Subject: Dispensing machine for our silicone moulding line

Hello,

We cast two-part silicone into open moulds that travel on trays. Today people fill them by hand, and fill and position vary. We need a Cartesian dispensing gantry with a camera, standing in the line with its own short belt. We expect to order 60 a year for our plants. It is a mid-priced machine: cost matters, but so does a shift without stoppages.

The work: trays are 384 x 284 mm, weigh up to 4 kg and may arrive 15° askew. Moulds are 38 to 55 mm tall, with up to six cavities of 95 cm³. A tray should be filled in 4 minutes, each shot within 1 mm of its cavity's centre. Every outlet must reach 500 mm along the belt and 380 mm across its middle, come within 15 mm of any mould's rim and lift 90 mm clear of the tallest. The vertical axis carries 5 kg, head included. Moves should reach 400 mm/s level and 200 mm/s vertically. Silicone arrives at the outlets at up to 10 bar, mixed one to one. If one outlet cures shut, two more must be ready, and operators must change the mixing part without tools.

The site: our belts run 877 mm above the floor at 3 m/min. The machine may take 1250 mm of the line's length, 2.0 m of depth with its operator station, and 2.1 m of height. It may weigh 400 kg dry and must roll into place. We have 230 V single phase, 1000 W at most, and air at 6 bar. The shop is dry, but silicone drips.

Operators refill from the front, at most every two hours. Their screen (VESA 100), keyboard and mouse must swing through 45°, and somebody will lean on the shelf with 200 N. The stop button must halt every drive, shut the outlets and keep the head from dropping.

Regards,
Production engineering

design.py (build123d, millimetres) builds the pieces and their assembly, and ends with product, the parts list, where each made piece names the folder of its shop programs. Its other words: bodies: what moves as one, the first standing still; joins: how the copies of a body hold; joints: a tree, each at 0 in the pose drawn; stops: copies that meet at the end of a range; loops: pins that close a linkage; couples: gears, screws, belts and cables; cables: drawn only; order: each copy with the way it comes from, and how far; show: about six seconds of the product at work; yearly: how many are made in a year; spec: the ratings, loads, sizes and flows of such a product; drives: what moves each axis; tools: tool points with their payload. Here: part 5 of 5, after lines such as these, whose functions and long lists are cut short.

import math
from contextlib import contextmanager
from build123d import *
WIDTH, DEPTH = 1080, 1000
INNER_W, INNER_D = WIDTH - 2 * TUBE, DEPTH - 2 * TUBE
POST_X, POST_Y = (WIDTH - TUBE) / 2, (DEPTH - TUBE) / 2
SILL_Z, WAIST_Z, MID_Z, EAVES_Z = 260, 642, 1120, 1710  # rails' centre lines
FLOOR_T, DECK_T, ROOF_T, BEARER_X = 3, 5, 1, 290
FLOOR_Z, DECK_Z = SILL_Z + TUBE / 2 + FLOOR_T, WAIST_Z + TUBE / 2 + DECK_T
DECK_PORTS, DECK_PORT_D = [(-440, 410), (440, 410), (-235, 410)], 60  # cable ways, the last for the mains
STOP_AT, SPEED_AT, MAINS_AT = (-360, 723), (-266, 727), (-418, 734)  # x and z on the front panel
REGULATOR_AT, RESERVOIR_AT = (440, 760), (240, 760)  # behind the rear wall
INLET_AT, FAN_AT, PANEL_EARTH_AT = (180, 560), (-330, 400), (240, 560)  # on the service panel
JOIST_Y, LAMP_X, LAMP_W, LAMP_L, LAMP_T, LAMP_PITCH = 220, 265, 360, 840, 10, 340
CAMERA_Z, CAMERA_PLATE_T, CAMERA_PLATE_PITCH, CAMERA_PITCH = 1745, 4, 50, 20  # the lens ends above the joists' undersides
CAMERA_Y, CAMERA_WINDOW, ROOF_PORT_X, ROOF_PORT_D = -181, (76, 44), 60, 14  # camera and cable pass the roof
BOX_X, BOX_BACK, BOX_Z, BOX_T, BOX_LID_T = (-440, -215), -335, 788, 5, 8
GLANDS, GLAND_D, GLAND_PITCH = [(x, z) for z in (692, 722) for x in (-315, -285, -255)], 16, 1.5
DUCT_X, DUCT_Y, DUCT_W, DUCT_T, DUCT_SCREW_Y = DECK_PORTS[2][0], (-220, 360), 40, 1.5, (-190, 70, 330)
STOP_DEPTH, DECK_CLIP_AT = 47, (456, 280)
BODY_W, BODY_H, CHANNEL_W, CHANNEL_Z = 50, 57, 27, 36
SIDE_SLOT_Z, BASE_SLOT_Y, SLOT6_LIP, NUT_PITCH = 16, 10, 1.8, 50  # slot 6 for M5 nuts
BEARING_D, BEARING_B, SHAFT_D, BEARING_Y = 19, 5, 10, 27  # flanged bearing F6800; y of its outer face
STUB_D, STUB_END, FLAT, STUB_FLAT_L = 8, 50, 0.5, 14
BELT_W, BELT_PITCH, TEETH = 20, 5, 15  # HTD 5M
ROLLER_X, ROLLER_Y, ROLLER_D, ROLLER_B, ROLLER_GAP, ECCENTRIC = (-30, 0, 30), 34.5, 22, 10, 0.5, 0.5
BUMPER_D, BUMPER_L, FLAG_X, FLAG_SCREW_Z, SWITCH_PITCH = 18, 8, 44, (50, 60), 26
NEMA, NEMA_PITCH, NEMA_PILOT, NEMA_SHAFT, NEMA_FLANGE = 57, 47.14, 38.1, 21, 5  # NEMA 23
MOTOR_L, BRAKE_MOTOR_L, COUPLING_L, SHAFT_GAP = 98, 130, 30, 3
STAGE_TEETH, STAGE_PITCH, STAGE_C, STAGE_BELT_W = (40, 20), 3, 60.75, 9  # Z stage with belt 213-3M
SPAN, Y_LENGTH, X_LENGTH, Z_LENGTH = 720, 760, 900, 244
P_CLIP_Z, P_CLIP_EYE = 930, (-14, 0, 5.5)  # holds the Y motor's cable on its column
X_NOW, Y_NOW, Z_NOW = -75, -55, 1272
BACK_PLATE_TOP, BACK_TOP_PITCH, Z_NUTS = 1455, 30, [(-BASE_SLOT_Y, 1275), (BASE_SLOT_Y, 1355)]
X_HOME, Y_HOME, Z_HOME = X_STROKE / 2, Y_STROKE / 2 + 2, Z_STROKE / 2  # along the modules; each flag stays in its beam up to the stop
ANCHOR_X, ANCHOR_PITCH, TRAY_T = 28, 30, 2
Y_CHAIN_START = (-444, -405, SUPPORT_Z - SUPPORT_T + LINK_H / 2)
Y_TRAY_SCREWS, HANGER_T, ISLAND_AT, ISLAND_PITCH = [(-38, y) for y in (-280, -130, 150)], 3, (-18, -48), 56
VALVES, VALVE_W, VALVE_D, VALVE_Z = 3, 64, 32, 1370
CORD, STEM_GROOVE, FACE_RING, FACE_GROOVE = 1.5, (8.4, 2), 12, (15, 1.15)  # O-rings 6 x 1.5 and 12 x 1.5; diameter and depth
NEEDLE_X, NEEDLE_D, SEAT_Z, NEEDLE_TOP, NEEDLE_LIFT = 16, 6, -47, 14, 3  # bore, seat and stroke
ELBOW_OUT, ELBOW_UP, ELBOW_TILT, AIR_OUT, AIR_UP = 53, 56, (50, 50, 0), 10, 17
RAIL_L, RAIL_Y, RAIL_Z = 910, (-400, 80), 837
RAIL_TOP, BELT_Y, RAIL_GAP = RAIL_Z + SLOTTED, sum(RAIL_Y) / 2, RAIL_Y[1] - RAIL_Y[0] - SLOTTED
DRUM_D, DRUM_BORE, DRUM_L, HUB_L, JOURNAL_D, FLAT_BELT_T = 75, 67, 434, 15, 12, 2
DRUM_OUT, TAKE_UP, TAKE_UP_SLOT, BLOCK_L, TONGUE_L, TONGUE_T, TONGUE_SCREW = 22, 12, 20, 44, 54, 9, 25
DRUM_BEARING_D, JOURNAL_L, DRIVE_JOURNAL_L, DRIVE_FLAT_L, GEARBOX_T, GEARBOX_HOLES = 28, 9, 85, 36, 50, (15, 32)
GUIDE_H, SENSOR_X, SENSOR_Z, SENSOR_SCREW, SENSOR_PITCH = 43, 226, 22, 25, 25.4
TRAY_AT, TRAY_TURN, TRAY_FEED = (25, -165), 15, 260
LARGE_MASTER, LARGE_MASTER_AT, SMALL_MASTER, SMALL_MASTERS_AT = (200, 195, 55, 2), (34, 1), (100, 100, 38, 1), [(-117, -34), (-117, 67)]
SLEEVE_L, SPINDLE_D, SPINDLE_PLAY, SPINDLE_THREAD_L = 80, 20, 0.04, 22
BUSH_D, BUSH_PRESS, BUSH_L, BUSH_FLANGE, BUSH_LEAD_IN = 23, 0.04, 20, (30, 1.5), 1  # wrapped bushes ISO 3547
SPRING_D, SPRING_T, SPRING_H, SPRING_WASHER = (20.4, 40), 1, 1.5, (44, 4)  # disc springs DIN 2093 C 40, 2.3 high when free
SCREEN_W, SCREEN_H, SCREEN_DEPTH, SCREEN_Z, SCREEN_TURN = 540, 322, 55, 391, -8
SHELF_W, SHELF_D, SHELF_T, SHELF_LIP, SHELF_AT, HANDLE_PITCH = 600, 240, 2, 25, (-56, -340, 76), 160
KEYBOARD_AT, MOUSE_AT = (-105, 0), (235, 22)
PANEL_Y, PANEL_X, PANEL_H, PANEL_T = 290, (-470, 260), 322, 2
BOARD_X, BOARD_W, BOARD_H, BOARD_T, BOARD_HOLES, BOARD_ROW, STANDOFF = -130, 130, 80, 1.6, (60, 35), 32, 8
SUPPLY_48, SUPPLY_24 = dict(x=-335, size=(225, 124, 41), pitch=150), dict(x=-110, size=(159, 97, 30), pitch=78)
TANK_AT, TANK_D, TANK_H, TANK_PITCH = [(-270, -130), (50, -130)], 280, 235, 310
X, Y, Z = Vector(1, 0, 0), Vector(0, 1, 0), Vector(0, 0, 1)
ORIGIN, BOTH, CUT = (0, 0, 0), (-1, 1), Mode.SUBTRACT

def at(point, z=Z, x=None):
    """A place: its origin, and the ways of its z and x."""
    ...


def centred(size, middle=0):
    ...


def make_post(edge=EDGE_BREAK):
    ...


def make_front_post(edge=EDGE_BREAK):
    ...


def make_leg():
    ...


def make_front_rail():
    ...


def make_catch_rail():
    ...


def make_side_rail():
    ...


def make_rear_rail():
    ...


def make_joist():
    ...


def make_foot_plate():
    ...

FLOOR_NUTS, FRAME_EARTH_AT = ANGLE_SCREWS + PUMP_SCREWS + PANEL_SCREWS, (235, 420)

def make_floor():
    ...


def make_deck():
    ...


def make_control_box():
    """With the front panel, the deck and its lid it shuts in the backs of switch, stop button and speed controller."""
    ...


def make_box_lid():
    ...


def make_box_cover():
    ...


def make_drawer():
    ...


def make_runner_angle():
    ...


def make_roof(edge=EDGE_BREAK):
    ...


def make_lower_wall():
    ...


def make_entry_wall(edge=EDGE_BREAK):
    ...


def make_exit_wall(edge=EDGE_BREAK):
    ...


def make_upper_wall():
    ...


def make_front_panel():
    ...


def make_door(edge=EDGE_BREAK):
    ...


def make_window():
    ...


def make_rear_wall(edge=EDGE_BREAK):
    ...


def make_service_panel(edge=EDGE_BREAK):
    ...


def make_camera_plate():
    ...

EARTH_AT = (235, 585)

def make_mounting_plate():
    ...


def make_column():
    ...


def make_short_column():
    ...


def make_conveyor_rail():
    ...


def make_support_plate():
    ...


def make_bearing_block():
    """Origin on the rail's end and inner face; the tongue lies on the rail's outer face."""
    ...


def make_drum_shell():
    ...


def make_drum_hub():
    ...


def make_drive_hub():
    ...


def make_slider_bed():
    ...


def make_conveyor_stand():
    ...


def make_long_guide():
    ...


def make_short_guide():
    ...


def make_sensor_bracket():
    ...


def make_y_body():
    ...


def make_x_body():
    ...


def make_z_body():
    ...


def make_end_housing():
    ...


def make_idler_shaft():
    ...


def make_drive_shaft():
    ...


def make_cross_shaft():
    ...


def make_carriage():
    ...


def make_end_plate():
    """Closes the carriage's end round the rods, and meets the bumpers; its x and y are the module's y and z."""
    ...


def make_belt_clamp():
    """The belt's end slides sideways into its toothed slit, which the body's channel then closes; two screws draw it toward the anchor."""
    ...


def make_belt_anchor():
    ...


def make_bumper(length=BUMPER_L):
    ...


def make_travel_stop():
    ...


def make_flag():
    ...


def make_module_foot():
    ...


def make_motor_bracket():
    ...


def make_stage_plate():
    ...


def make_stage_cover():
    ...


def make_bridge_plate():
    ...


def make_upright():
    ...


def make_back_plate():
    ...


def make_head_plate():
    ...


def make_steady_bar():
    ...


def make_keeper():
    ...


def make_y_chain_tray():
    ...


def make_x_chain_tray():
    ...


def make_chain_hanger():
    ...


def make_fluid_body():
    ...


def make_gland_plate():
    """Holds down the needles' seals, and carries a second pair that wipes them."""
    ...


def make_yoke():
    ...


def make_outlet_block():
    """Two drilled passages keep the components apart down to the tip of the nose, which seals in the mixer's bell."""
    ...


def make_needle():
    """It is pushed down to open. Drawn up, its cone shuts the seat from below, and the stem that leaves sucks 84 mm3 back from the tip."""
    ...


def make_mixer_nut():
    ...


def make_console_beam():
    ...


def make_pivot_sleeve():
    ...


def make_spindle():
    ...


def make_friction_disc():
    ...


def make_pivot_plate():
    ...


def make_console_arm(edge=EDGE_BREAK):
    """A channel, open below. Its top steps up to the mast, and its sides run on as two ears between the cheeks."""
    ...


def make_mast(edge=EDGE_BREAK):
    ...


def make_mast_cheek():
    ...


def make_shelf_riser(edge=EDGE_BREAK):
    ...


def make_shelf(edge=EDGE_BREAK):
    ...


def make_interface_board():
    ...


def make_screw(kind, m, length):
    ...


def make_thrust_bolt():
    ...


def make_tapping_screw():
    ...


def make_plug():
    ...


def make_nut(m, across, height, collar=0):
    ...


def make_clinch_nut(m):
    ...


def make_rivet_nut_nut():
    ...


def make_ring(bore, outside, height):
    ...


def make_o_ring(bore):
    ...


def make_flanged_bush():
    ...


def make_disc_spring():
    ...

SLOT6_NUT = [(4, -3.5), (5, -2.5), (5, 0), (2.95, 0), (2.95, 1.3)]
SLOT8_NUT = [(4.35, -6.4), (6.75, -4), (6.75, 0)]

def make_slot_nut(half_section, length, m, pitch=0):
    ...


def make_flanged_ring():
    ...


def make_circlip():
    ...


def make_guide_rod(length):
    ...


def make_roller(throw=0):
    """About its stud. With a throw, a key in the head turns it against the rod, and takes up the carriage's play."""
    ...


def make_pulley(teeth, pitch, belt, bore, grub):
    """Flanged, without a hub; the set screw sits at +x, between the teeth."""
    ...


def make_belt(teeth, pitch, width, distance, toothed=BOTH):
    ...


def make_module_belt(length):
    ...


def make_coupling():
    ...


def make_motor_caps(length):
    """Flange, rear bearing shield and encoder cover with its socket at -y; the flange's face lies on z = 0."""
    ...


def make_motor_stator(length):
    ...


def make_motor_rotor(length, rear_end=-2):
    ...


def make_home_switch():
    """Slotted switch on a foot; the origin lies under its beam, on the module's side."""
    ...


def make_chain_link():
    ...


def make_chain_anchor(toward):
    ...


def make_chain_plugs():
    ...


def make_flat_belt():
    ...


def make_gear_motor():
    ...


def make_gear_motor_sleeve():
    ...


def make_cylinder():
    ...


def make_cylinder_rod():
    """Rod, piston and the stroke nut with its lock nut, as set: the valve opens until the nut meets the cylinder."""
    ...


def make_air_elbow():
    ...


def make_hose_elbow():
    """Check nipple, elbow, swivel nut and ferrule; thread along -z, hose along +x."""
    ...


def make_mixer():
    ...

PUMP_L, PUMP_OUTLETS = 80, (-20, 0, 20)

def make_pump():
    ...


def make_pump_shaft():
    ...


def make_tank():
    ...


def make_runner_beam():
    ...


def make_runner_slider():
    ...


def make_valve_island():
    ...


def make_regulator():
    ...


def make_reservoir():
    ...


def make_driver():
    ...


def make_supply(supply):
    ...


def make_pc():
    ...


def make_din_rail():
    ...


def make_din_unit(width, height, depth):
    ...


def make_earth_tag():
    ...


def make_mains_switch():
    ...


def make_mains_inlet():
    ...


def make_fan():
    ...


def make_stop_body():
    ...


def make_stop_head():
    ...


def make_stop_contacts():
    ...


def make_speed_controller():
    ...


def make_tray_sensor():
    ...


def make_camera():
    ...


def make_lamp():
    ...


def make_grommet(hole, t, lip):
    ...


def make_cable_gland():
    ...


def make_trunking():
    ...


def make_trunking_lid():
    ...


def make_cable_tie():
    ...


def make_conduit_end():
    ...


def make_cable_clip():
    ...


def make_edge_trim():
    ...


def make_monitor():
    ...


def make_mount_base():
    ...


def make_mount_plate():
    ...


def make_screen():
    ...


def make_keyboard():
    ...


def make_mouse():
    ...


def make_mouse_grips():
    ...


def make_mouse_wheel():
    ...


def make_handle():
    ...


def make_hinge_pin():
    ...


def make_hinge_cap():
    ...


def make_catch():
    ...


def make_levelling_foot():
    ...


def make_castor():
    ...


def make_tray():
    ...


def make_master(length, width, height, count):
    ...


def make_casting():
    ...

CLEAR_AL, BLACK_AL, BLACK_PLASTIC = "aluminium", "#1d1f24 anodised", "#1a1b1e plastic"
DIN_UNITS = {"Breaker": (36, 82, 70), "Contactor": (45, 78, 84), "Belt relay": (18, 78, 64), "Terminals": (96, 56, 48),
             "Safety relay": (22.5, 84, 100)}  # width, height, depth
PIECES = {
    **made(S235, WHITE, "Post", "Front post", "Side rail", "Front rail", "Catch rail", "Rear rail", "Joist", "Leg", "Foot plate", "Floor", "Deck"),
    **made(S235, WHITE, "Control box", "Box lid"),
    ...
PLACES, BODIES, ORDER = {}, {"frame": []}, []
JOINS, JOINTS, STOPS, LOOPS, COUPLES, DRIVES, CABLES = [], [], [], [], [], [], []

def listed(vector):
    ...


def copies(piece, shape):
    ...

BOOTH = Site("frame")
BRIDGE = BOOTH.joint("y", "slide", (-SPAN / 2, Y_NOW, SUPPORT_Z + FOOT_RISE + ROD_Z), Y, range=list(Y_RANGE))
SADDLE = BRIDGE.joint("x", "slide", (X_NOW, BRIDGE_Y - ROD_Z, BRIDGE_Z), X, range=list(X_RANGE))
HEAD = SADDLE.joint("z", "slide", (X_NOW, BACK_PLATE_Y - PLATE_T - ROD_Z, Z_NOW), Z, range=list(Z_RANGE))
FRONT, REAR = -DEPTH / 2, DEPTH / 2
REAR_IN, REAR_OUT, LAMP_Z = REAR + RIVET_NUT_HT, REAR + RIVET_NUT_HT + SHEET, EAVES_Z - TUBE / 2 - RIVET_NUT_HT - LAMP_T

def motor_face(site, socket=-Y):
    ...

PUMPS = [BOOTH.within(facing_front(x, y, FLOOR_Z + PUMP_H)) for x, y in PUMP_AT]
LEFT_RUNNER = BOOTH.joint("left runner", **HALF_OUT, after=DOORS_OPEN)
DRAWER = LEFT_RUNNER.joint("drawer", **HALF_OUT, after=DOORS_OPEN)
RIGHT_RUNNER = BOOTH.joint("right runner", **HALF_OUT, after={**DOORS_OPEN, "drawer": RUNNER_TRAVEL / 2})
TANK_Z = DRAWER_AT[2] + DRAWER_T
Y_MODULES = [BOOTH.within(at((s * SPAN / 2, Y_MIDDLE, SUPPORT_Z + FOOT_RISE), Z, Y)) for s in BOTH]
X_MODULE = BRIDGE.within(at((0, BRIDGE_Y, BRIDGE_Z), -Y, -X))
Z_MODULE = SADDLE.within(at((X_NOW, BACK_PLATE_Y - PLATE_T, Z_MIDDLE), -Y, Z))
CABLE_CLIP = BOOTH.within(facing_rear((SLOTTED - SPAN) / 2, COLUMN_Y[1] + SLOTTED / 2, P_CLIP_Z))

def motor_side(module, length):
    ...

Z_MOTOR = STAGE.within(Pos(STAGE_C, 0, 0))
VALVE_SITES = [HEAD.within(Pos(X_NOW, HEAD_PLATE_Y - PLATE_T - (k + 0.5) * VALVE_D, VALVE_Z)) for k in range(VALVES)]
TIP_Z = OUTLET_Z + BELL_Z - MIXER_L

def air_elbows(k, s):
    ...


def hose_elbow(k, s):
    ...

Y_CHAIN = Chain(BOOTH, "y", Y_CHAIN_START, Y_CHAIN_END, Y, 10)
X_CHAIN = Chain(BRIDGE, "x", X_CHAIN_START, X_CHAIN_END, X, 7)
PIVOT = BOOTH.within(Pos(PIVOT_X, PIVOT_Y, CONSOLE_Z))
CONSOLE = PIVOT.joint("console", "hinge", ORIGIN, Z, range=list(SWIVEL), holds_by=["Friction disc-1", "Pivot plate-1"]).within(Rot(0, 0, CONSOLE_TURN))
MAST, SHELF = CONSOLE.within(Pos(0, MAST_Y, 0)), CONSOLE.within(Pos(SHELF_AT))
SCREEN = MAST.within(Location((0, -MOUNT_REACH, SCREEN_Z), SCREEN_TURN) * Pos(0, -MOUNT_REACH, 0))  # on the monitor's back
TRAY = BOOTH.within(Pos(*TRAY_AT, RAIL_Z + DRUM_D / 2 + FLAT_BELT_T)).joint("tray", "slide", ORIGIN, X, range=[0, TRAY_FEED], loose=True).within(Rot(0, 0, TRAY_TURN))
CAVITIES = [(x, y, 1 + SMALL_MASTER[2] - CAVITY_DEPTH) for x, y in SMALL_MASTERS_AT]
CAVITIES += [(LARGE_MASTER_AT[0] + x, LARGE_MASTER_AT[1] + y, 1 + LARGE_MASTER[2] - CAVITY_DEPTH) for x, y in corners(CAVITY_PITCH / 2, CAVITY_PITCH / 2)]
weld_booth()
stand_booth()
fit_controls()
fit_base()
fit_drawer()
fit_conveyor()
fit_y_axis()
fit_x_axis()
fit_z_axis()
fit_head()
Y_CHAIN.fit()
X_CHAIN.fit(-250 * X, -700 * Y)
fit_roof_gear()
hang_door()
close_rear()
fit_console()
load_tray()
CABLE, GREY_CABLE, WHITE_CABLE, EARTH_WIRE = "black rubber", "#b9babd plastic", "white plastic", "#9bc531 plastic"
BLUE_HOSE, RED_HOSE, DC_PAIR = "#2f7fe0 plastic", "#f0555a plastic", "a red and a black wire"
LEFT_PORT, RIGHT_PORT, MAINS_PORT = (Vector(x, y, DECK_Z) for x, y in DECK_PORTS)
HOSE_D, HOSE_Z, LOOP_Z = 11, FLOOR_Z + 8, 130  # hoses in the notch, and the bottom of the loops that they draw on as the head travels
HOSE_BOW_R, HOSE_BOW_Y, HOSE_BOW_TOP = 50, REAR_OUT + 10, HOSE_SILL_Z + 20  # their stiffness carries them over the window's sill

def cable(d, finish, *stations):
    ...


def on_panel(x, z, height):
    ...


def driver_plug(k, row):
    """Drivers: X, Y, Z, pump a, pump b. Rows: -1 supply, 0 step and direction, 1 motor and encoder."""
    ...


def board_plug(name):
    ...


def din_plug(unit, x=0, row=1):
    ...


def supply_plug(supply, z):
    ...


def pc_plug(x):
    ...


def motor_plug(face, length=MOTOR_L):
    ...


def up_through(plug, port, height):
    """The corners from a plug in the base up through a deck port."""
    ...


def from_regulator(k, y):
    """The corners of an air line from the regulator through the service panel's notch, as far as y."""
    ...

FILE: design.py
def wire_base():
    inlet = Vector(INLET_AT[0], REAR_OUT - 26, INLET_AT[1])
    links = [(6, CABLE, din_plug("Breaker", -9, -1), din_plug("Terminals", 42, -1)), (6, CABLE, din_plug("Terminals", 42), din_plug("Contactor", 12)),
             (6, CABLE, din_plug("Contactor", 12, -1), supply_plug(SUPPLY_48, -40)), (6, CABLE, din_plug("Terminals", 30, -1), supply_plug(SUPPLY_24, -30)),
             (5, CABLE, din_plug("Contactor", -12, -1), din_plug("Belt relay", -4, -1)),
             (3, DC_PAIR, supply_plug(SUPPLY_24, 30), din_plug("Terminals", -42, -1)), (2.5, DC_PAIR, din_plug("Terminals", -30, -1), board_plug("SUPPLY")),
             (3, DC_PAIR, din_plug("Terminals", -18, -1), pc_plug(85)), (6, GREY_CABLE, pc_plug(-30), board_plug("CARD")),
             (3, GREY_CABLE, board_plug("RELAY"), din_plug("Belt relay", 4, -1)), (3, GREY_CABLE, board_plug("BRAKE"), driver_plug(2, 1)),
             (3, GREY_CABLE, board_plug("READY"), driver_plug(2, 0)), (2.5, DC_PAIR, din_plug("Terminals", -42), din_plug("Safety relay", 8)),
             (4, GREY_CABLE, din_plug("Safety relay", 8, -1), din_plug("Contactor", 0, -1)), (2.5, DC_PAIR, din_plug("Safety relay", -8, -1), board_plug("SAFE")),
             (3, GREY_CABLE, din_plug("Safety relay", 0, -1), pc_plug(-10))]
    links += [(3, DC_PAIR, supply_plug(SUPPLY_48, 50 - 12 * k), driver_plug(k, -1)) for k in range(5)]
    links += [(4, GREY_CABLE, pc_plug(-90 + 10 * k), driver_plug(k, 0)) for k in range(5)]
    runs = [(d, finish, a, (a.X, PANEL_Y + 92 + 3 * k, a.Z), (b.X, PANEL_Y + 92 + 3 * k, b.Z), b) for k, (d, finish, a, b) in enumerate(links)]
    earth = on_panel(EARTH_AT[0] - 12, EARTH_AT[1], 4)
    for d, finish, a, b in ((6, CABLE, inlet, din_plug("Terminals", 30)), (3.5, EARTH_WIRE, inlet + 9 * Z, earth),
                            (3.5, EARTH_WIRE, Vector(PANEL_EARTH_AT[0] + 12, REAR_IN - 4, PANEL_EARTH_AT[1]), din_plug("Terminals", 6)),
                            (2, DC_PAIR, Vector(FAN_AT[0] + 56, REAR_IN - 25, FAN_AT[1] + 40), din_plug("Terminals", -6, -1))):
        runs.append((d, finish, a, (a.X, 440, a.Z), (b.X, 400, b.Z), b))
    a, b = Vector(FRAME_EARTH_AT[0] - 12, FRAME_EARTH_AT[1], FLOOR_Z + 4), din_plug("Terminals", 18, -1)
    runs.append((3.5, EARTH_WIRE, a, (a.X, a.Y, b.Z), (b.X, a.Y, b.Z), b))
    for d, finish, *points in runs:
        for shift, colour in ((-d / 2, RED_HOSE), (d / 2, CABLE)) if finish == DC_PAIR else [(0, finish)]:
            cable(d, colour, *BOOTH.within(Pos(0, 0, shift)).route(3 * d, *points))
    for k, pump in enumerate(PUMPS):
        a, b = driver_plug(3 + k, 1), Vector(motor_plug(motor_face(pump, Y))[1])
        cable(8, CABLE, *BOOTH.route(25, a, (a.X, 445 - 12 * k, a.Z), (b.X, 445 - 12 * k, 580), (b.X, b.Y, 580), b))
    (x, z), out, plug = REGULATOR_AT, REAR_OUT + 59, pc_plug(70)  # from the switching gauge
    cable(4, GREY_CABLE, *BOOTH.route(12, (x - 19, out, z), (369, out, z), (369, out, HOSE_Z), (369, 450, HOSE_Z), (369, 450, plug.Z), (plug.X, 450, plug.Z), plug))


def wire_controls():
    """Six cables come up from the base, lie in the trunking, and are gripped by the glands of the control box."""
    mains = [[(MAINS_AT[0], y, z) for y in (-400, FRONT + 24)] for z in centred(10, MAINS_AT[1])]
    stop = [[(STOP_AT[0], y, z) for y in (-415, FRONT + STOP_DEPTH)] for z in centred(16, STOP_AT[1])]
    speed = [[(x, FRONT + 90, z)] for x, z in GLANDS[2::3]]
    eye, gearbox = Vector(*DECK_CLIP_AT, DECK_Z) + P_CLIP_EYE, Vector(RAIL_L / 2 + DRUM_OUT - 35, RAIL_Y[1] + 66, DECK_Z + 35)
    from_gearbox = [gearbox, eye - 60 * Y, (eye.X, RIGHT_PORT.Y - 21, eye.Z + 2), (eye.X, RIGHT_PORT.Y - 21, WAIST_Z - 35)]
    leads = ((7, din_plug("Terminals", 18), mains[0]), (5, din_plug("Safety relay", -8), stop[0]), (7, None, speed[0]),
             (7, din_plug("Breaker"), mains[1]), (5, din_plug("Safety relay"), stop[1]), (6, din_plug("Belt relay"), speed[1]))
    for k, ((d, plug, end), (x, z)) in enumerate(zip(leads, GLANDS)):
        port, height = MAINS_PORT + (11 * (k % 3 - 1), 14 * (k // 3), 0), 12 + 14 * (k // 3)
        start = [*from_gearbox, (port.X, port.Y, WAIST_Z - 35), port + height * Z] if plug is None else up_through(plug, port, height)
        cable(d, CABLE, *BOOTH.route(3 * d, *start, (port.X, DUCT_Y[0] - 20, DECK_Z + height), (x, BOX_BACK + 48, z), (x, BOX_BACK - 35, z), *end))


def wire_deck():
    plug = Vector(motor_plug(motor_face(motor_side(Y_MODULES[0], Y_LENGTH)))[1])
    eye = CABLE_CLIP.point(P_CLIP_EYE)
    cable(8, CABLE, *BOOTH.route(25, *up_through(driver_plug(1, 1), LEFT_PORT + (-4, 20, 0), 110), eye - 130 * Z, eye + 50 * Z, (plug.X, plug.Y, eye.Z + 60), plug))
    port, x = RIGHT_PORT + (-18, -6, 0), SENSOR_X - 5
    cable(4, CABLE, *BOOTH.route(15, *up_through(board_plug("TRAY"), port, 12), (port.X, 300, DECK_Z + 12), (port.X - 10, 200, DECK_Z + 12), (x + 40, -445, DECK_Z + 12),
                                 (x + 40, -445, RAIL_Z - 20)), BOOTH.via((x + 10, -432, RAIL_TOP - 5)), BOOTH.via((x, RAIL_Y[0] - 10, RAIL_TOP + 12), Y))
    port, switch = RIGHT_PORT + (-18, 4, 0), Y_MODULES[1].point((Y_HOME + FLAG_X, BODY_W / 2 + 26, SIDE_SLOT_Z - 2))
    cable(4, GREY_CABLE, *BOOTH.route(12, *up_through(board_plug("Y_HOME"), port, 60), (switch.X, switch.Y + 45, DECK_Z + 160), switch + 45 * Y, switch + 4 * Y))
    wall, post, top = WIDTH / 2 - 16, (INNER_W / 2 - 8, -POST_Y), LAMP_Z + LAMP_T / 2
    under, over = LAMP_Z - 3, CAMERA_Z + 85
    camera = [(x, CAMERA_Y, z) for x, z in ((ROOF_PORT_X, under), (ROOF_PORT_X, over), (0, over), (0, CAMERA_Z + 16))]
    for k, (d, plug, way) in enumerate(((6, pc_plug(20), [(*post, under), (ROOF_PORT_X, post[1], under), *camera]),
                                        *[(5, din_plug("Terminals", x), [(*post, top), (s * LAMP_X, post[1], top), (s * LAMP_X, -LAMP_L / 2, top)]) for s, x in zip(BOTH, (-18, -30))])):
        z = 70 + 7 * k
        cable(d, WHITE_CABLE, *BOOTH.route(3 * d, *up_through(plug, RIGHT_PORT + (-7 + 7 * k, 19, 0), z), (wall, 250, DECK_Z + z), (wall, -400, DECK_Z + z), (post[0], -452, DECK_Z + z),
                                           (post[0], -456, RAIL_Z + 10), (*post, RAIL_TOP), *way))
    cable(14, WHITE_CABLE, BOOTH.via((*post, RAIL_TOP), Z), BOOTH.via((*post, 1615), Z))  # their spiral wrap
    z = DECK_Z + 105
    port = RIGHT_PORT + (8, -4, 0)
    fitting = SCREEN.within(Pos(-131, 7 - SCREEN_DEPTH, -SCREEN_H / 2 - 46))
    fitting.put("Conduit end", [ORIGIN], -60 * X)
    conduit = [*BOOTH.route(48, port, (port.X, port.Y, z), (wall, 250, z), (wall, -380, z), (465, -452, z), (465, -456, RAIL_Z)), BOOTH.via((474, -512, 898)),
               BOOTH.via((490, -580, 955)), fitting.via((0, 0, -18), Z), fitting.via((0, 0, 46), Z)]
    cable(16, WHITE_CABLE, *conduit[:-1], fitting.via((0, 0, 18), Z))
    for plug in (pc_plug(55), din_plug("Terminals", -6)):  # video with USB, and mains, run inside it
        cable(6, WHITE_CABLE, *BOOTH.route(18, *up_through(plug, port, -10)), *conduit)
    cable(3.5, GREY_CABLE, SHELF.via((KEYBOARD_AT[0] + 140, KEYBOARD_AT[1] + 71, 12), Y), SHELF.via((15, SHELF_D / 2, 24)), CONSOLE.via((-120, -130, 84)),
          CONSOLE.via((-155, -50, 88)), CONSOLE.via((-162, 12, 140)), fitting.via((-22, 0, 46), Z))


def wire_gantry():
    """Five cables and the air line rise in two wrapped bundles into the Y chain; four of them go on through the X chain."""
    port, deck = LEFT_PORT.Y - Y_CHAIN_START[1], DECK_Z + 30 - Y_CHAIN_START[2]
    way = [(port, 0, deck - 45, 90), (port - 30, 0, deck, 180), (100, 26, deck, 180), (-5, 26, deck, 180), (-48, 26, deck + 45, 90), (-48, 16, -205, 90),
           (-82, 0, -70, 97), (-40, 0, 0, 0)]  # past the control box
    bundle = [Y_CHAIN.site.within(Location((x, y, z), (0, -heading, 0))) for x, y, z, heading in way]
    for d, u in ((22, -12), (18, 11)):
        cable(d, BLACK_PLASTIC, *[site.via((0, u, 0), X) for site in bundle[3:]])
    island = SADDLE.within(Pos(X_NOW + ISLAND_AT[0] - 25, ISLAND_AT[1], BACK_PLATE_TOP - 7))
    x_switch = X_MODULE.within(Pos(X_HOME + FLAG_X - 4, BODY_W / 2 + 14, SIDE_SLOT_Z - 2))
    round_upright = [x_switch.via((-28, 0, -25), Z), x_switch.via(ORIGIN, X)]
    z_switch = Z_MODULE.via((Z_HOME + FLAG_X, BODY_W / 2 + 14, SIDE_SLOT_Z - 5), Z)
    source, above, *down = from_regulator(2, 465)
    (x, z), out = RESERVOIR_AT, source[1]
    cable(8, BLUE_HOSE, *BOOTH.route(24, source, (x + 70, out, z)))
    air = [(x + 30, out, z - 30), (x + 30, out, z - 90), (above[0], out, z - 190), *down, (-200, 465, 480)]
    for d, finish, (u, v), start, on, end in (
            (8, CABLE, (-7.5, 0), driver_plug(0, 1), False, [BRIDGE.via((-455, 12, 1290), Z), motor_plug(motor_face(motor_side(X_MODULE, X_LENGTH)))]),
            (4, GREY_CABLE, (-12, 6), board_plug("X_HOME"), None, [BRIDGE.via((-400, 12, 1172), X), BRIDGE.via((-320, 12, 1146), X), *round_upright]),
            (8, CABLE, (-16.5, 0), driver_plug(2, 1), True, [island.via((-43, 15, 22), -Y + 0.5 * Z), motor_plug(Z_MOTOR, BRAKE_MOTOR_L)]),
            (8, BLUE_HOSE, (14, 0), air, True, [island.via((-40, 58, -4), -Y), island.via((0, 22, 0), X)]),
            (5, GREY_CABLE, (6.5, 0), board_plug("VALVES"), True, [island.via((-28, 58, -4), -Y), island.via((0, 31, 0), X)]),
            (4, GREY_CABLE, (9, 5), board_plug("Z_HOME"), True, [island.via((-25, 50, -45), -Y), z_switch])):
        rise = bundle[0].point((-30, u, v))
        corners_in_base = [*start, rise - 70 * Z] if start is air else [start, (start.X, rise.Y, start.Z), rise - 25 * Z]
        stations = BOOTH.route(3 * d, *corners_in_base, rise) + [site.via((0, u, v), X) for site in bundle] + Y_CHAIN.way_through(u, v)
        if on is not None:
            stations.append(Y_CHAIN.end.via((78 - v, u, -36), -Z))
        if on:
            stations += [X_CHAIN.site.via((-95, u, 32 + v), X), X_CHAIN.site.via((-ANCHOR_X, u, v), X), *X_CHAIN.way_through(u, v)]
        cable(d, finish, *stations, *end)


TUBE_ARCH = [(-145, -205, 1568), (-205, -177, 1568), (-248, -150, 1536), (-258, -118, 1490), (-225, -82, 1458), (-172, -56, 1440)]
ARCH_MIDDLE = (-190, 1505)  # x and z
HOSE_ARCHES = {  # by side and valve, from the elbow to the rear window; x in the window
    (-1, 0): ([(-190, -70, 1390), (-210, 20, 1412), (-200, 130, 1455), (-160, 320, 1525)], -135),
    (-1, 1): ([(-172, -95, 1415), (-178, 20, 1440), (-100, 190, 1485), (-25, 380, 1555)], 0),
    (-1, 2): ([(-195, -247, 1432), (-240, -220, 1440), (-282, -140, 1442), (-235, 0, 1465), (-115, 280, 1515)], -36),
    (1, 0): ([(14, -170, 1460), (8, -80, 1515), (-15, 20, 1525), (-50, 130, 1515), (-65, 260, 1490), (-45, 390, 1505)], 15),
    (1, 1): ([(10, -208, 1450), (3, -130, 1520), (-5, -30, 1542), (0, 150, 1545), (40, 380, 1585)], 35),
    (1, 2): ([(20, -245, 1435), (22, -200, 1495), (22, -130, 1538), (20, -50, 1565), (5, 30, 1565), (-30, 130, 1525), (-75, 210, 1435), (-115, 305, 1335),
              (-108, 375, 1380), (-70, 430, 1485)], -22)}


def lay_hoses():
    island = SADDLE.within(Pos(X_NOW + ISLAND_AT[0] - 24, ISLAND_AT[1], BACK_PLATE_TOP - 27))
    outward = [Vector(x - ARCH_MIDDLE[0], 0, z - ARCH_MIDDLE[1]).normalized() for x, _, z in TUBE_ARCH]
    for k in range(VALVES):
        for n, elbow in enumerate(air_elbows(k, -1)[::-1] + air_elbows(k, 1)[::-1]):
            layer = 6.3 * (n - 1.5)
            arch = [Vector(p) + layer * out + 6.5 * (1 - k) * Y for p, out in zip(TUBE_ARCH, outward)]
            above = elbow.point((AIR_UP + 55, 0, AIR_OUT)) + (16 if n < 2 else -16) * X
            cable(6, CABLE if k == VALVES - 1 and n % 2 else GREY_CABLE, elbow.via((AIR_UP, 0, AIR_OUT), X), HEAD.via(above), HEAD.via(arch[0]),
                  *[SADDLE.via(p) for p in arch[1:]], island.via((0, 22 * (1 - k), -layer), X))
    for body, n in ((HEAD, 0), (SADDLE, 1), (SADDLE, 4)):
        along = Vector(TUBE_ARCH[n + 1]) - TUBE_ARCH[max(n - 1, 0)]
        body.put("Cable tie", [at(TUBE_ARCH[n], outward[n].cross(along).cross(outward[n]), outward[n])], in_place="tied")
    for (s, k), (arch, x) in HOSE_ARCHES.items():
        rank = sum(x > other for (side, _), (_, other) in HOSE_ARCHES.items() if side == s)
        bow, lane, low = BOOTH.within(Pos(x, HOSE_BOW_Y, HOSE_BOW_TOP - HOSE_BOW_R)), HOSE_BOW_Y + HOSE_BOW_R + 14 + 8 * s, LOOP_Z + 20 * rank
        lean = math.degrees(math.atan2(HOSE_BOW_TOP - arch[-1][2], REAR - 20 - arch[-1][1]))
        over_sill = [bow.within(Rot(turn, 0, 0)).via((0, 0, HOSE_BOW_R), Y) for turn in (lean, -20, -90)]
        out = PUMPS[s > 0].point((PUMP_OUTLETS[-1 - rank], 0, -PUMP_L - 18))
        cable(HOSE_D, BLUE_HOSE if s < 0 else RED_HOSE, hose_elbow(k, s).via((ELBOW_UP, 0, ELBOW_OUT), X), *[(HEAD if p[1] < 100 else BOOTH).via(p) for p in arch],
              *over_sill, *BOOTH.route(45, (x, lane, MID_Z), (x, lane, low), (out.X, lane, low), (out.X, lane, HOSE_Z), (out.X, 400, HOSE_Z), out + 70 * Y, out))
    for k, ((x, y), pump) in enumerate(zip(TANK_AT, PUMPS)):  # feed and air hang in loops behind the drawer, enough for its travel
        z, inlet, lane, over = TANK_Z + TANK_H + 15, pump.point((0, 46, -30)), 130 + 60 * k, FLOOR_Z + 190 + 50 * k
        loop = [(x + 15, lane, z), (x + 15, lane, HOSE_Z), (190, lane, HOSE_Z), (190, lane, over), (inlet.X, inlet.Y, over)]
        cable(16, (BLUE_HOSE, RED_HOSE)[k], DRAWER.via((x + 15, y + 20, z), Y), *BOOTH.route(48, (x + 15, lane - 100, z), *loop, inlet))
        air = from_regulator(k, 235 - 8 * k)
        rise_x, rise_y, _ = air[-1]
        loop = [(rise_x, rise_y, z + 25), (x - 150, rise_y, z + 25), (x - 150, 60, z + 25), (x - 15, 60, z), (x - 15, 0, z)]
        cable(6, BLUE_HOSE, *BOOTH.route(18, *air, *loop), DRAWER.via((x - 15, y + 20, z), -Y))


wire_base()
wire_controls()
wire_deck()
wire_gantry()
lay_hoses()


# ---------------------------------------------------------------- At work

def travel(start, end, seconds):
    count, moves = math.ceil(math.dist(start, end) / 8), []
    for k in range(1, count + 1):
        share = (1 - math.cos(math.pi * k / count)) / 2
        move = {axis: a + (b - a) * share for axis, a, b in zip("xy", start, end)}
        for chain in (X_CHAIN, Y_CHAIN):
            move.update({link: bend - chain.drawn[link] for link, bend in chain.bends(move[chain.axis]).items()})
        moves.append({"move": {joint: round(value, 3) for joint, value in move.items()}, "seconds": round(seconds / count, 3), "steady": True})
    return moves


def work_cycle():
    """The head leaves the camera's view, comes back, and fills one cavity from each valve; then the belt takes the tray on.

    Only one valve is open at a time, so the one pair of pumps meters every shot; taking turns keeps all three mixers fresh."""
    here, lift = (-150, 230), 50
    show = [{"move": {"z": lift}, "seconds": 0.3}, *travel((0, 0), here, 1), {"light": True, "seconds": 0.3}]
    for shot, (k, cavity) in enumerate(((0, 5), (1, 4), (2, 2)), 1):
        there = tuple(TRAY.point(CAVITIES[cavity]) - VALVE_SITES[k].point(ORIGIN))[:2]
        needles = [f"needle {k + 1}{part}" for part in "ab"]
        show += [*travel(here, there, 0.25 + math.dist(here, there) / 450), {"move": {"z": -25}, "seconds": 0.3},
                 {"move": dict.fromkeys(needles, NEEDLE_LIFT), "seconds": 0.05}, {"move": {"pump a": 360 * shot, "pump b": 360 * shot}, "seconds": 0.4},
                 {"move": dict.fromkeys(needles, 0), "seconds": 0.05}, {"move": {"z": lift if shot < VALVES else 0}, "seconds": 0.3}]
        here = there
    turn = math.degrees(TRAY_FEED / (DRUM_D + FLAT_BELT_T) * 2)
    return [*show, *travel(here, (0, 0), 0.5), {"move": {"conveyor": round(turn), "tray": TRAY_FEED}, "seconds": 1.5}]


if __name__ == "__main__":
    assembly = Compound(children=[
        *copies("Post", make_post()),  # Post
        *copies("Front post", make_front_post()),  # Front post
        *copies("Side rail", make_side_rail()),  # Side rail
        *copies("Front rail", make_front_rail()),  # Front rail
        *copies("Catch rail", make_catch_rail()),  # Catch rail
        *copies("Rear rail", make_rear_rail()),  # Rear rail
        *copies("Joist", make_joist()),  # Joist
        *copies("Leg", make_leg()),  # Leg
        *copies("Foot plate", make_foot_plate()),  # Foot plate
        *copies("Floor", make_floor()),  # Floor
        *copies("Deck", make_deck()),  # Deck
        *copies("Control box", make_control_box()),  # Control box
        *copies("Box lid", make_box_lid()),  # Box lid
        *copies("Roof", make_roof()),  # Roof
        *copies("Lower wall", make_lower_wall()),  # Lower wall
        *copies("Entry wall", make_entry_wall()),  # Entry wall
        *copies("Exit wall", make_exit_wall()),  # Exit wall
        *copies("Upper wall", make_upper_wall()),  # Upper wall
        *copies("Front panel", make_front_panel()),  # Front panel
        *copies("Door", make_door()),  # Door
        *copies("Rear wall", make_rear_wall()),  # Rear wall
        *copies("Service panel", make_service_panel()),  # Service panel
        *copies("Window", make_window()),  # Window
        *copies("Mounting plate", make_mounting_plate()),  # Mounting plate
        *copies("Conveyor stand", make_conveyor_stand()),  # Conveyor stand
        *copies("Y chain tray", make_y_chain_tray()),  # Y chain tray
        *copies("X chain tray", make_x_chain_tray()),  # X chain tray
        *copies("Box cover", make_box_cover()),  # Box cover
        *copies("Drawer", make_drawer()),  # Drawer
        *copies("Runner angle", make_runner_angle()),  # Runner angle
        *copies("Column", make_column()),  # Column
        *copies("Short column", make_short_column()),  # Short column
        *copies("Conveyor rail", make_conveyor_rail()),  # Conveyor rail
        *copies("Y body", make_y_body()),  # Y body
        *copies("X body", make_x_body()),  # X body
        *copies("Z body", make_z_body()),  # Z body
        *copies("Module foot", make_module_foot()),  # Module foot
        *copies("Support plate", make_support_plate()),  # Support plate
        *copies("Bearing block", make_bearing_block()),  # Bearing block
        *copies("Camera plate", make_camera_plate()),  # Camera plate

        *copies("Head plate", make_head_plate()),  # Head plate
        *copies("Steady bar", make_steady_bar()),  # Steady bar
        *copies("Yoke", make_yoke()),  # Yoke
        *copies("Fluid body", make_fluid_body()),  # Fluid body
        *copies("Gland plate", make_gland_plate()),  # Gland plate
        *copies("End housing", make_end_housing()),  # End housing
        *copies("Carriage", make_carriage()),  # Carriage
        *copies("End plate", make_end_plate()),  # End plate
        *copies("Belt clamp", make_belt_clamp()),  # Belt clamp
        *copies("Motor bracket", make_motor_bracket()),  # Motor bracket
        *copies("Bridge plate", make_bridge_plate()),  # Bridge plate
        *copies("Upright", make_upright()),  # Upright
        *copies("Back plate", make_back_plate()),  # Back plate
        *copies("Stage plate", make_stage_plate()),  # Stage plate
        *copies("Stage cover", make_stage_cover()),  # Stage cover
        *copies("Outlet block", make_outlet_block()),  # Outlet block
        *copies("Mixer nut", make_mixer_nut()),  # Mixer nut
        *copies("Needle", make_needle()),  # Needle
        *copies("Idler shaft", make_idler_shaft()),  # Idler shaft
        *copies("Drive shaft", make_drive_shaft()),  # Drive shaft
        *copies("Cross shaft", make_cross_shaft()),  # Cross shaft
        *copies("Drum hub", make_drum_hub()),  # Drum hub
        *copies("Drive hub", make_drive_hub()),  # Drive hub
        *copies("Drum shell", make_drum_shell()),  # Drum shell
        *copies("Slider bed", make_slider_bed()),  # Slider bed
        *copies("Long guide", make_long_guide()),  # Long guide
        *copies("Short guide", make_short_guide()),  # Short guide
        *copies("Sensor bracket", make_sensor_bracket()),  # Sensor bracket
        *copies("Flag", make_flag()),  # Flag
        *copies("Belt anchor", make_belt_anchor()),  # Belt anchor
        *copies("Bumper", make_bumper()),  # Bumper
        *copies("Travel stop", make_travel_stop()),  # Travel stop
        *copies("Keeper", make_keeper()),  # Keeper
        *copies("Friction disc", make_friction_disc()),  # Friction disc
        *copies("Console beam", make_console_beam()),  # Console beam
        *copies("Pivot sleeve", make_pivot_sleeve()),  # Pivot sleeve
        *copies("Spindle", make_spindle()),  # Spindle
        *copies("Pivot plate", make_pivot_plate()),  # Pivot plate
        *copies("Console arm", make_console_arm()),  # Console arm
        *copies("Chain hanger", make_chain_hanger()),  # Chain hanger
        *copies("Mast", make_mast()),  # Mast
        *copies("Mast cheek", make_mast_cheek()),  # Mast cheek
        *copies("Shelf riser", make_shelf_riser()),  # Shelf riser
        *copies("Shelf", make_shelf()),  # Shelf
        *copies("Interface board", make_interface_board()),  # Interface board
        *copies("Clinch nut M4", make_clinch_nut(4)),  # Clinch nut M4
        *copies("Clinch nut M5", make_clinch_nut(5)),  # Clinch nut M5
        *copies("Rivet nut", make_rivet_nut_nut()),  # Rivet nut
        *copies("Lock nut M4", make_nut(4, 7, 3.2, 1.8)),  # Lock nut M4
        *copies("Nut M16", make_nut(16, 24, 14.8)),  # Nut M16
        *copies("Lock nut M12", make_nut(12, 18, 10.8, 3.6)),  # Lock nut M12
        *copies("Thin nut M6", make_nut(6, 10, 3)),  # Thin nut M6
        *copies("Thrust bolt", make_thrust_bolt()),  # Thrust bolt
        *copies("Tapping screw", make_tapping_screw()),  # Tapping screw
        *copies("Plug", make_plug()),  # Plug
        *copies("Bush", make_ring(SPINDLE_D, BUSH_D + BUSH_PRESS, BUSH_L)),  # Bush
        *copies("Flanged bush", make_flanged_bush()),  # Flanged bush
        *copies("Disc spring", make_disc_spring()),  # Disc spring
        *copies("Thrust washer", make_ring(SPINDLE_D + 0.2, *SPRING_WASHER)),  # Thrust washer
        *copies("End washer", make_ring(13.5, *SPRING_WASHER)),  # End washer
        *copies("Standoff", make_ring(3, 4.2, STANDOFF)),  # Standoff
        *copies("O-ring", make_o_ring(NEEDLE_D)),  # O-ring
        *copies("Face ring", make_o_ring(FACE_RING)),  # Face ring
        *copies("Drum bearing", make_ring(17.2, DRUM_BEARING_D, 8)),  # Drum bearing
        *copies("Drum bearing inner", make_ring(JOURNAL_D, 17.1, 8)),  # Drum bearing inner
        *copies("Pulley bearing", make_flanged_ring()),  # Pulley bearing
        *copies("Pulley bearing inner", make_ring(SHAFT_D, 12.9, BEARING_B)),  # Pulley bearing inner
        *copies("Circlip", make_circlip()),  # Circlip
        *copies("Slot nut M6", make_slot_nut(SLOT8_NUT, 22, 6)),  # Slot nut M6
        *copies("Slot nut M8", make_slot_nut(SLOT8_NUT, 22, 8)),  # Slot nut M8
        *copies("Double slot nut", make_slot_nut(SLOT6_NUT, NUT_PITCH + 12, 5, NUT_PITCH)),  # Double slot nut
        *copies("Switch slot nut", make_slot_nut(SLOT6_NUT, SWITCH_PITCH + 12, 5, SWITCH_PITCH)),  # Switch slot nut
        *copies("Y rod", make_guide_rod(Y_LENGTH)),  # Y rod
        *copies("X rod", make_guide_rod(X_LENGTH)),  # X rod
        *copies("Z rod", make_guide_rod(Z_LENGTH)),  # Z rod
        *copies("Y belt", make_module_belt(Y_LENGTH)),  # Y belt
        *copies("X belt", make_module_belt(X_LENGTH)),  # X belt
        *copies("Z belt", make_module_belt(Z_LENGTH)),  # Z belt
        *copies("Roller", make_roller()),  # Roller
        *copies("Eccentric roller", make_roller(ECCENTRIC)),  # Eccentric roller
        *copies("Pulley", make_pulley(TEETH, BELT_PITCH, BELT_W, SHAFT_D, 4)),  # Pulley
        *copies("Stage wheel", make_pulley(STAGE_TEETH[0], STAGE_PITCH, STAGE_BELT_W, STUB_D, 4)),  # Stage wheel
        *copies("Stage pinion", make_pulley(STAGE_TEETH[1], STAGE_PITCH, STAGE_BELT_W, STUB_D, 4)),  # Stage pinion
        *copies("Stage belt", make_belt(STAGE_TEETH, STAGE_PITCH, STAGE_BELT_W, STAGE_C)),  # Stage belt
        *copies("Coupling", make_coupling()),  # Coupling
        *copies("Motor caps", make_motor_caps(MOTOR_L)),  # Motor caps
        *copies("Motor stator", make_motor_stator(MOTOR_L)),  # Motor stator
        *copies("Motor rotor", make_motor_rotor(MOTOR_L)),  # Motor rotor
        *copies("Y motor caps", make_motor_caps(MOTOR_L)),  # Y motor caps
        *copies("Y motor stator", make_motor_stator(MOTOR_L)),  # Y motor stator
        *copies("Y motor rotor", make_motor_rotor(MOTOR_L, NEMA_SHAFT)),  # Y motor rotor
        *copies("Z motor caps", make_motor_caps(BRAKE_MOTOR_L)),  # Z motor caps
        *copies("Z motor stator", make_motor_stator(BRAKE_MOTOR_L)),  # Z motor stator
        *copies("Z motor rotor", make_motor_rotor(BRAKE_MOTOR_L)),  # Z motor rotor
        *copies("Home switch", make_home_switch()),  # Home switch
        *copies("Chain link", make_chain_link()),  # Chain link
        *copies("Chain plugs", make_chain_plugs()),  # Chain plugs
        *copies("Fixed chain end", make_chain_anchor(-1)),  # Fixed chain end
        *copies("Moving chain end", make_chain_anchor(1)),  # Moving chain end
        *copies("Flat belt", make_flat_belt()),  # Flat belt
        *copies("Gear motor", make_gear_motor()),  # Gear motor
        *copies("Gear motor sleeve", make_gear_motor_sleeve()),  # Gear motor sleeve
        *copies("Cylinder", make_cylinder()),  # Cylinder
        *copies("Cylinder rod", make_cylinder_rod()),  # Cylinder rod
        *copies("Air elbow", make_air_elbow()),  # Air elbow
        *copies("Hose elbow", make_hose_elbow()),  # Hose elbow
        *copies("Mixer", make_mixer()),  # Mixer
        *copies("Middle mixer", make_mixer()),  # Middle mixer
        *copies("Pump", make_pump()),  # Pump
        *copies("Pump shaft", make_pump_shaft()),  # Pump shaft
        *copies("Tank", make_tank()),  # Tank
        *copies("Runner beam", make_runner_beam()),  # Runner beam
        *copies("Runner slider", make_runner_slider()),  # Runner slider
        *copies("Valve island", make_valve_island()),  # Valve island
        *copies("Regulator", make_regulator()),  # Regulator
        *copies("Reservoir", make_reservoir()),  # Reservoir
        *copies("Driver", make_driver()),  # Driver
        *copies("Drive supply", make_supply(SUPPLY_48)),  # Drive supply
        *copies("Control supply", make_supply(SUPPLY_24)),  # Control supply
        *copies("Computer", make_pc()),  # Computer
        *copies("Top-hat rail", make_din_rail()),  # Top-hat rail
        *copies("Breaker", make_din_unit(*DIN_UNITS["Breaker"])),  # Breaker
        *copies("Contactor", make_din_unit(*DIN_UNITS["Contactor"])),  # Contactor
        *copies("Belt relay", make_din_unit(*DIN_UNITS["Belt relay"])),  # Belt relay
        *copies("Terminals", make_din_unit(*DIN_UNITS["Terminals"])),  # Terminals
        *copies("Safety relay", make_din_unit(*DIN_UNITS["Safety relay"])),  # Safety relay
        *copies("Earth tag", make_earth_tag()),  # Earth tag
        *copies("Mains switch", make_mains_switch()),  # Mains switch
        *copies("Mains inlet", make_mains_inlet()),  # Mains inlet
        *copies("Fan", make_fan()),  # Fan
        *copies("Stop body", make_stop_body()),  # Stop body
        *copies("Stop head", make_stop_head()),  # Stop head
        *copies("Stop contacts", make_stop_contacts()),  # Stop contacts
        *copies("Speed controller", make_speed_controller()),  # Speed controller
        *copies("Tray sensor", make_tray_sensor()),  # Tray sensor
        *copies("Camera", make_camera()),  # Camera
        *copies("Lamp", make_lamp()),  # Lamp
        *copies("Grommet", make_grommet(DECK_PORT_D, DECK_T, 2)),  # Grommet
        *copies("Roof grommet", make_grommet(ROOF_PORT_D, ROOF_T, 1)),  # Roof grommet
        *copies("Cable gland", make_cable_gland()),  # Cable gland
        *copies("Trunking", make_trunking()),  # Trunking
        *copies("Trunking lid", make_trunking_lid()),  # Trunking lid
        *copies("Cable tie", make_cable_tie()),  # Cable tie
        *copies("Conduit end", make_conduit_end()),  # Conduit end
        *copies("Cable clip", make_cable_clip()),  # Cable clip
        *copies("Edge trim", make_edge_trim()),  # Edge trim
        *copies("Monitor", make_monitor()),  # Monitor
        *copies("Screen", make_screen()),  # Screen
        *copies("Keyboard", make_keyboard()),  # Keyboard
        *copies("Mouse", make_mouse()),  # Mouse
        *copies("Mouse grips", make_mouse_grips()),  # Mouse grips
        *copies("Mouse wheel", make_mouse_wheel()),  # Mouse wheel
        *copies("Mount base", make_mount_base()),  # Mount base
        *copies("Mount plate", make_mount_plate()),  # Mount plate
        *copies("Handle", make_handle()),  # Handle
        *copies("Hinge pin", make_hinge_pin()),  # Hinge pin
        *copies("Hinge cap", make_hinge_cap()),  # Hinge cap
        *copies("Catch", make_catch()),  # Catch
        *copies("Levelling foot", make_levelling_foot()),  # Levelling foot
        *copies("Castor", make_castor()),  # Castor
        *copies("Tray", make_tray()),  # Tray
        *copies("Large master", make_master(*LARGE_MASTER)),  # Large master
        *copies("Small master", make_master(*SMALL_MASTER)),  # Small master
        *copies("Casting", make_casting()),  # Casting
        *copies("Button screw M3x6", make_screw("Button", 3, 6)),  # Button screw M3x6
        *copies("Button screw M3x8", make_screw("Button", 3, 8)),  # Button screw M3x8
        *copies("Button screw M4x6", make_screw("Button", 4, 6)),  # Button screw M4x6
        *copies("Button screw M4x8", make_screw("Button", 4, 8)),  # Button screw M4x8
        *copies("Button screw M4x10", make_screw("Button", 4, 10)),  # Button screw M4x10
        *copies("Button screw M4x16", make_screw("Button", 4, 16)),  # Button screw M4x16
        *copies("Button screw M5x8", make_screw("Button", 5, 8)),  # Button screw M5x8
        *copies("Button screw M5x10", make_screw("Button", 5, 10)),  # Button screw M5x10
        *copies("Button screw M5x12", make_screw("Button", 5, 12)),  # Button screw M5x12
        *copies("Button screw M5x16", make_screw("Button", 5, 16)),  # Button screw M5x16
        *copies("Button screw M5x25", make_screw("Button", 5, 25)),  # Button screw M5x25
        *copies("Button screw M6x12", make_screw("Button", 6, 12)),  # Button screw M6x12
        *copies("Button screw M6x14", make_screw("Button", 6, 14)),  # Button screw M6x14
        *copies("Button screw M8x20", make_screw("Button", 8, 20)),  # Button screw M8x20
        *copies("Button screw M8x25", make_screw("Button", 8, 25)),  # Button screw M8x25
        *copies("Cap screw M4x10", make_screw("Cap", 4, 10)),  # Cap screw M4x10
        *copies("Cap screw M4x16", make_screw("Cap", 4, 16)),  # Cap screw M4x16
        *copies("Cap screw M4x25", make_screw("Cap", 4, 25)),  # Cap screw M4x25
        *copies("Cap screw M4x40", make_screw("Cap", 4, 40)),  # Cap screw M4x40
        *copies("Cap screw M4x75", make_screw("Cap", 4, 75)),  # Cap screw M4x75
        *copies("Cap screw M5x12", make_screw("Cap", 5, 12)),  # Cap screw M5x12
        *copies("Cap screw M5x16", make_screw("Cap", 5, 16)),  # Cap screw M5x16
        *copies("Cap screw M5x45", make_screw("Cap", 5, 45)),  # Cap screw M5x45
        *copies("Cap screw M5x60", make_screw("Cap", 5, 60)),  # Cap screw M5x60
        *copies("Cap screw M5x100", make_screw("Cap", 5, 100)),  # Cap screw M5x100
        *copies("Cap screw M6x8", make_screw("Cap", 6, 8)),  # Cap screw M6x8
        *copies("Cap screw M6x12", make_screw("Cap", 6, 12)),  # Cap screw M6x12
        *copies("Cap screw M8x25", make_screw("Cap", 8, 25)),  # Cap screw M8x25
        *copies("Set screw M4x4", make_screw("Set", 4, 4)),  # Set screw M4x4
        *copies("Set screw M4x12", make_screw("Set", 4, 12)),  # Set screw M4x12
        *copies("Set screw M8x25", make_screw("Set", 8, 25)),  # Set screw M8x25
    ])

product = {
    "name": "In-line vision dispensing gantry",
    "yearly": 60,
    "pieces": PIECES,
    "bodies": BODIES,
    "joins": JOINS,
    "joints": JOINTS,
    "stops": STOPS,
    "loops": LOOPS,
    "couples": COUPLES,
    "drives": DRIVES,
    "tools": [{"on": "Head plate-1", "at": listed(VALVE_SITES[1].point((0, 0, TIP_Z))), "payload_kg": 5}],
    # 230 V, 6 A: fused inlet, rocker switch, breaker, terminals; earth goes from the inlet to its own tag on the mounting plate,
    #   and from the earth terminals to tags on the frame and on the service panel.
    #   The mains feed the 24 V supply, the monitor (white conduit, with video) and the contactor; behind that lie the 48 V supply
    #   and, through the belt relay, the speed controller and its gear motor (7 mm cable with earth and the tacho's pair).
    # 48 V, 12.5 A: five drivers of 6 A peak for X, Y, Z and both pumps. One 8 mm cable a motor holds 4 x 1 mm2 for the phases
    #   and the encoder's three pairs; that of Z also the brake's pair. Step and direction come from the PC's motion card.
    # 24 V, 6.5 A: PC (which feeds the camera, 6 mm), lamps (5 mm), fan, safety relay and interface board. The board reads
    #   three home switches and the tray sensor (4 mm each), the PC the air gauge's switch (4 mm), which ends the pouring below 5 bar.
    # Safe 24 V, 1 A, through a contact of the safety relay: the Z brake, the belt relay and three solenoids (5 mm), switched by the board.
    #   The brake opens only while the Z driver's ready contact is closed too, so it also holds when that driver trips or loses its 48 V.
    # Both contacts of the stop button (5 mm each) go to the safety relay. It drops the contactor and the safe 24 V without the PC:
    #   drives, pumps and belt are dead, the brake closes and the valves shut. It comes back only on a new start from the console,
    #   and only if the contactor's mirror contact shows that it has dropped.
    "cables": CABLES,
    "order": ORDER,
    "show": work_cycle(),
    "spec": {"grams": 310000,
             "volts": 230, "watts": 1000,
             "mates": [["Mount plate-1", "VESA 100"], ["Motor bracket-1", "NEMA 23"], ["Fluid body-1", "G1/8"]],
             "flows": [{"of": "silicone", "bar": 10, "bore": 2, "open": {"needle 3b": NEEDLE_LIFT}, "shut": {"needle 3b": 0},
                        "in": listed(hose_elbow(2, 1).point((ELBOW_UP - 3, 0, ELBOW_OUT))), "out": listed(VALVE_SITES[2].point((0, 0, TIP_Z + 3)))}]},
}
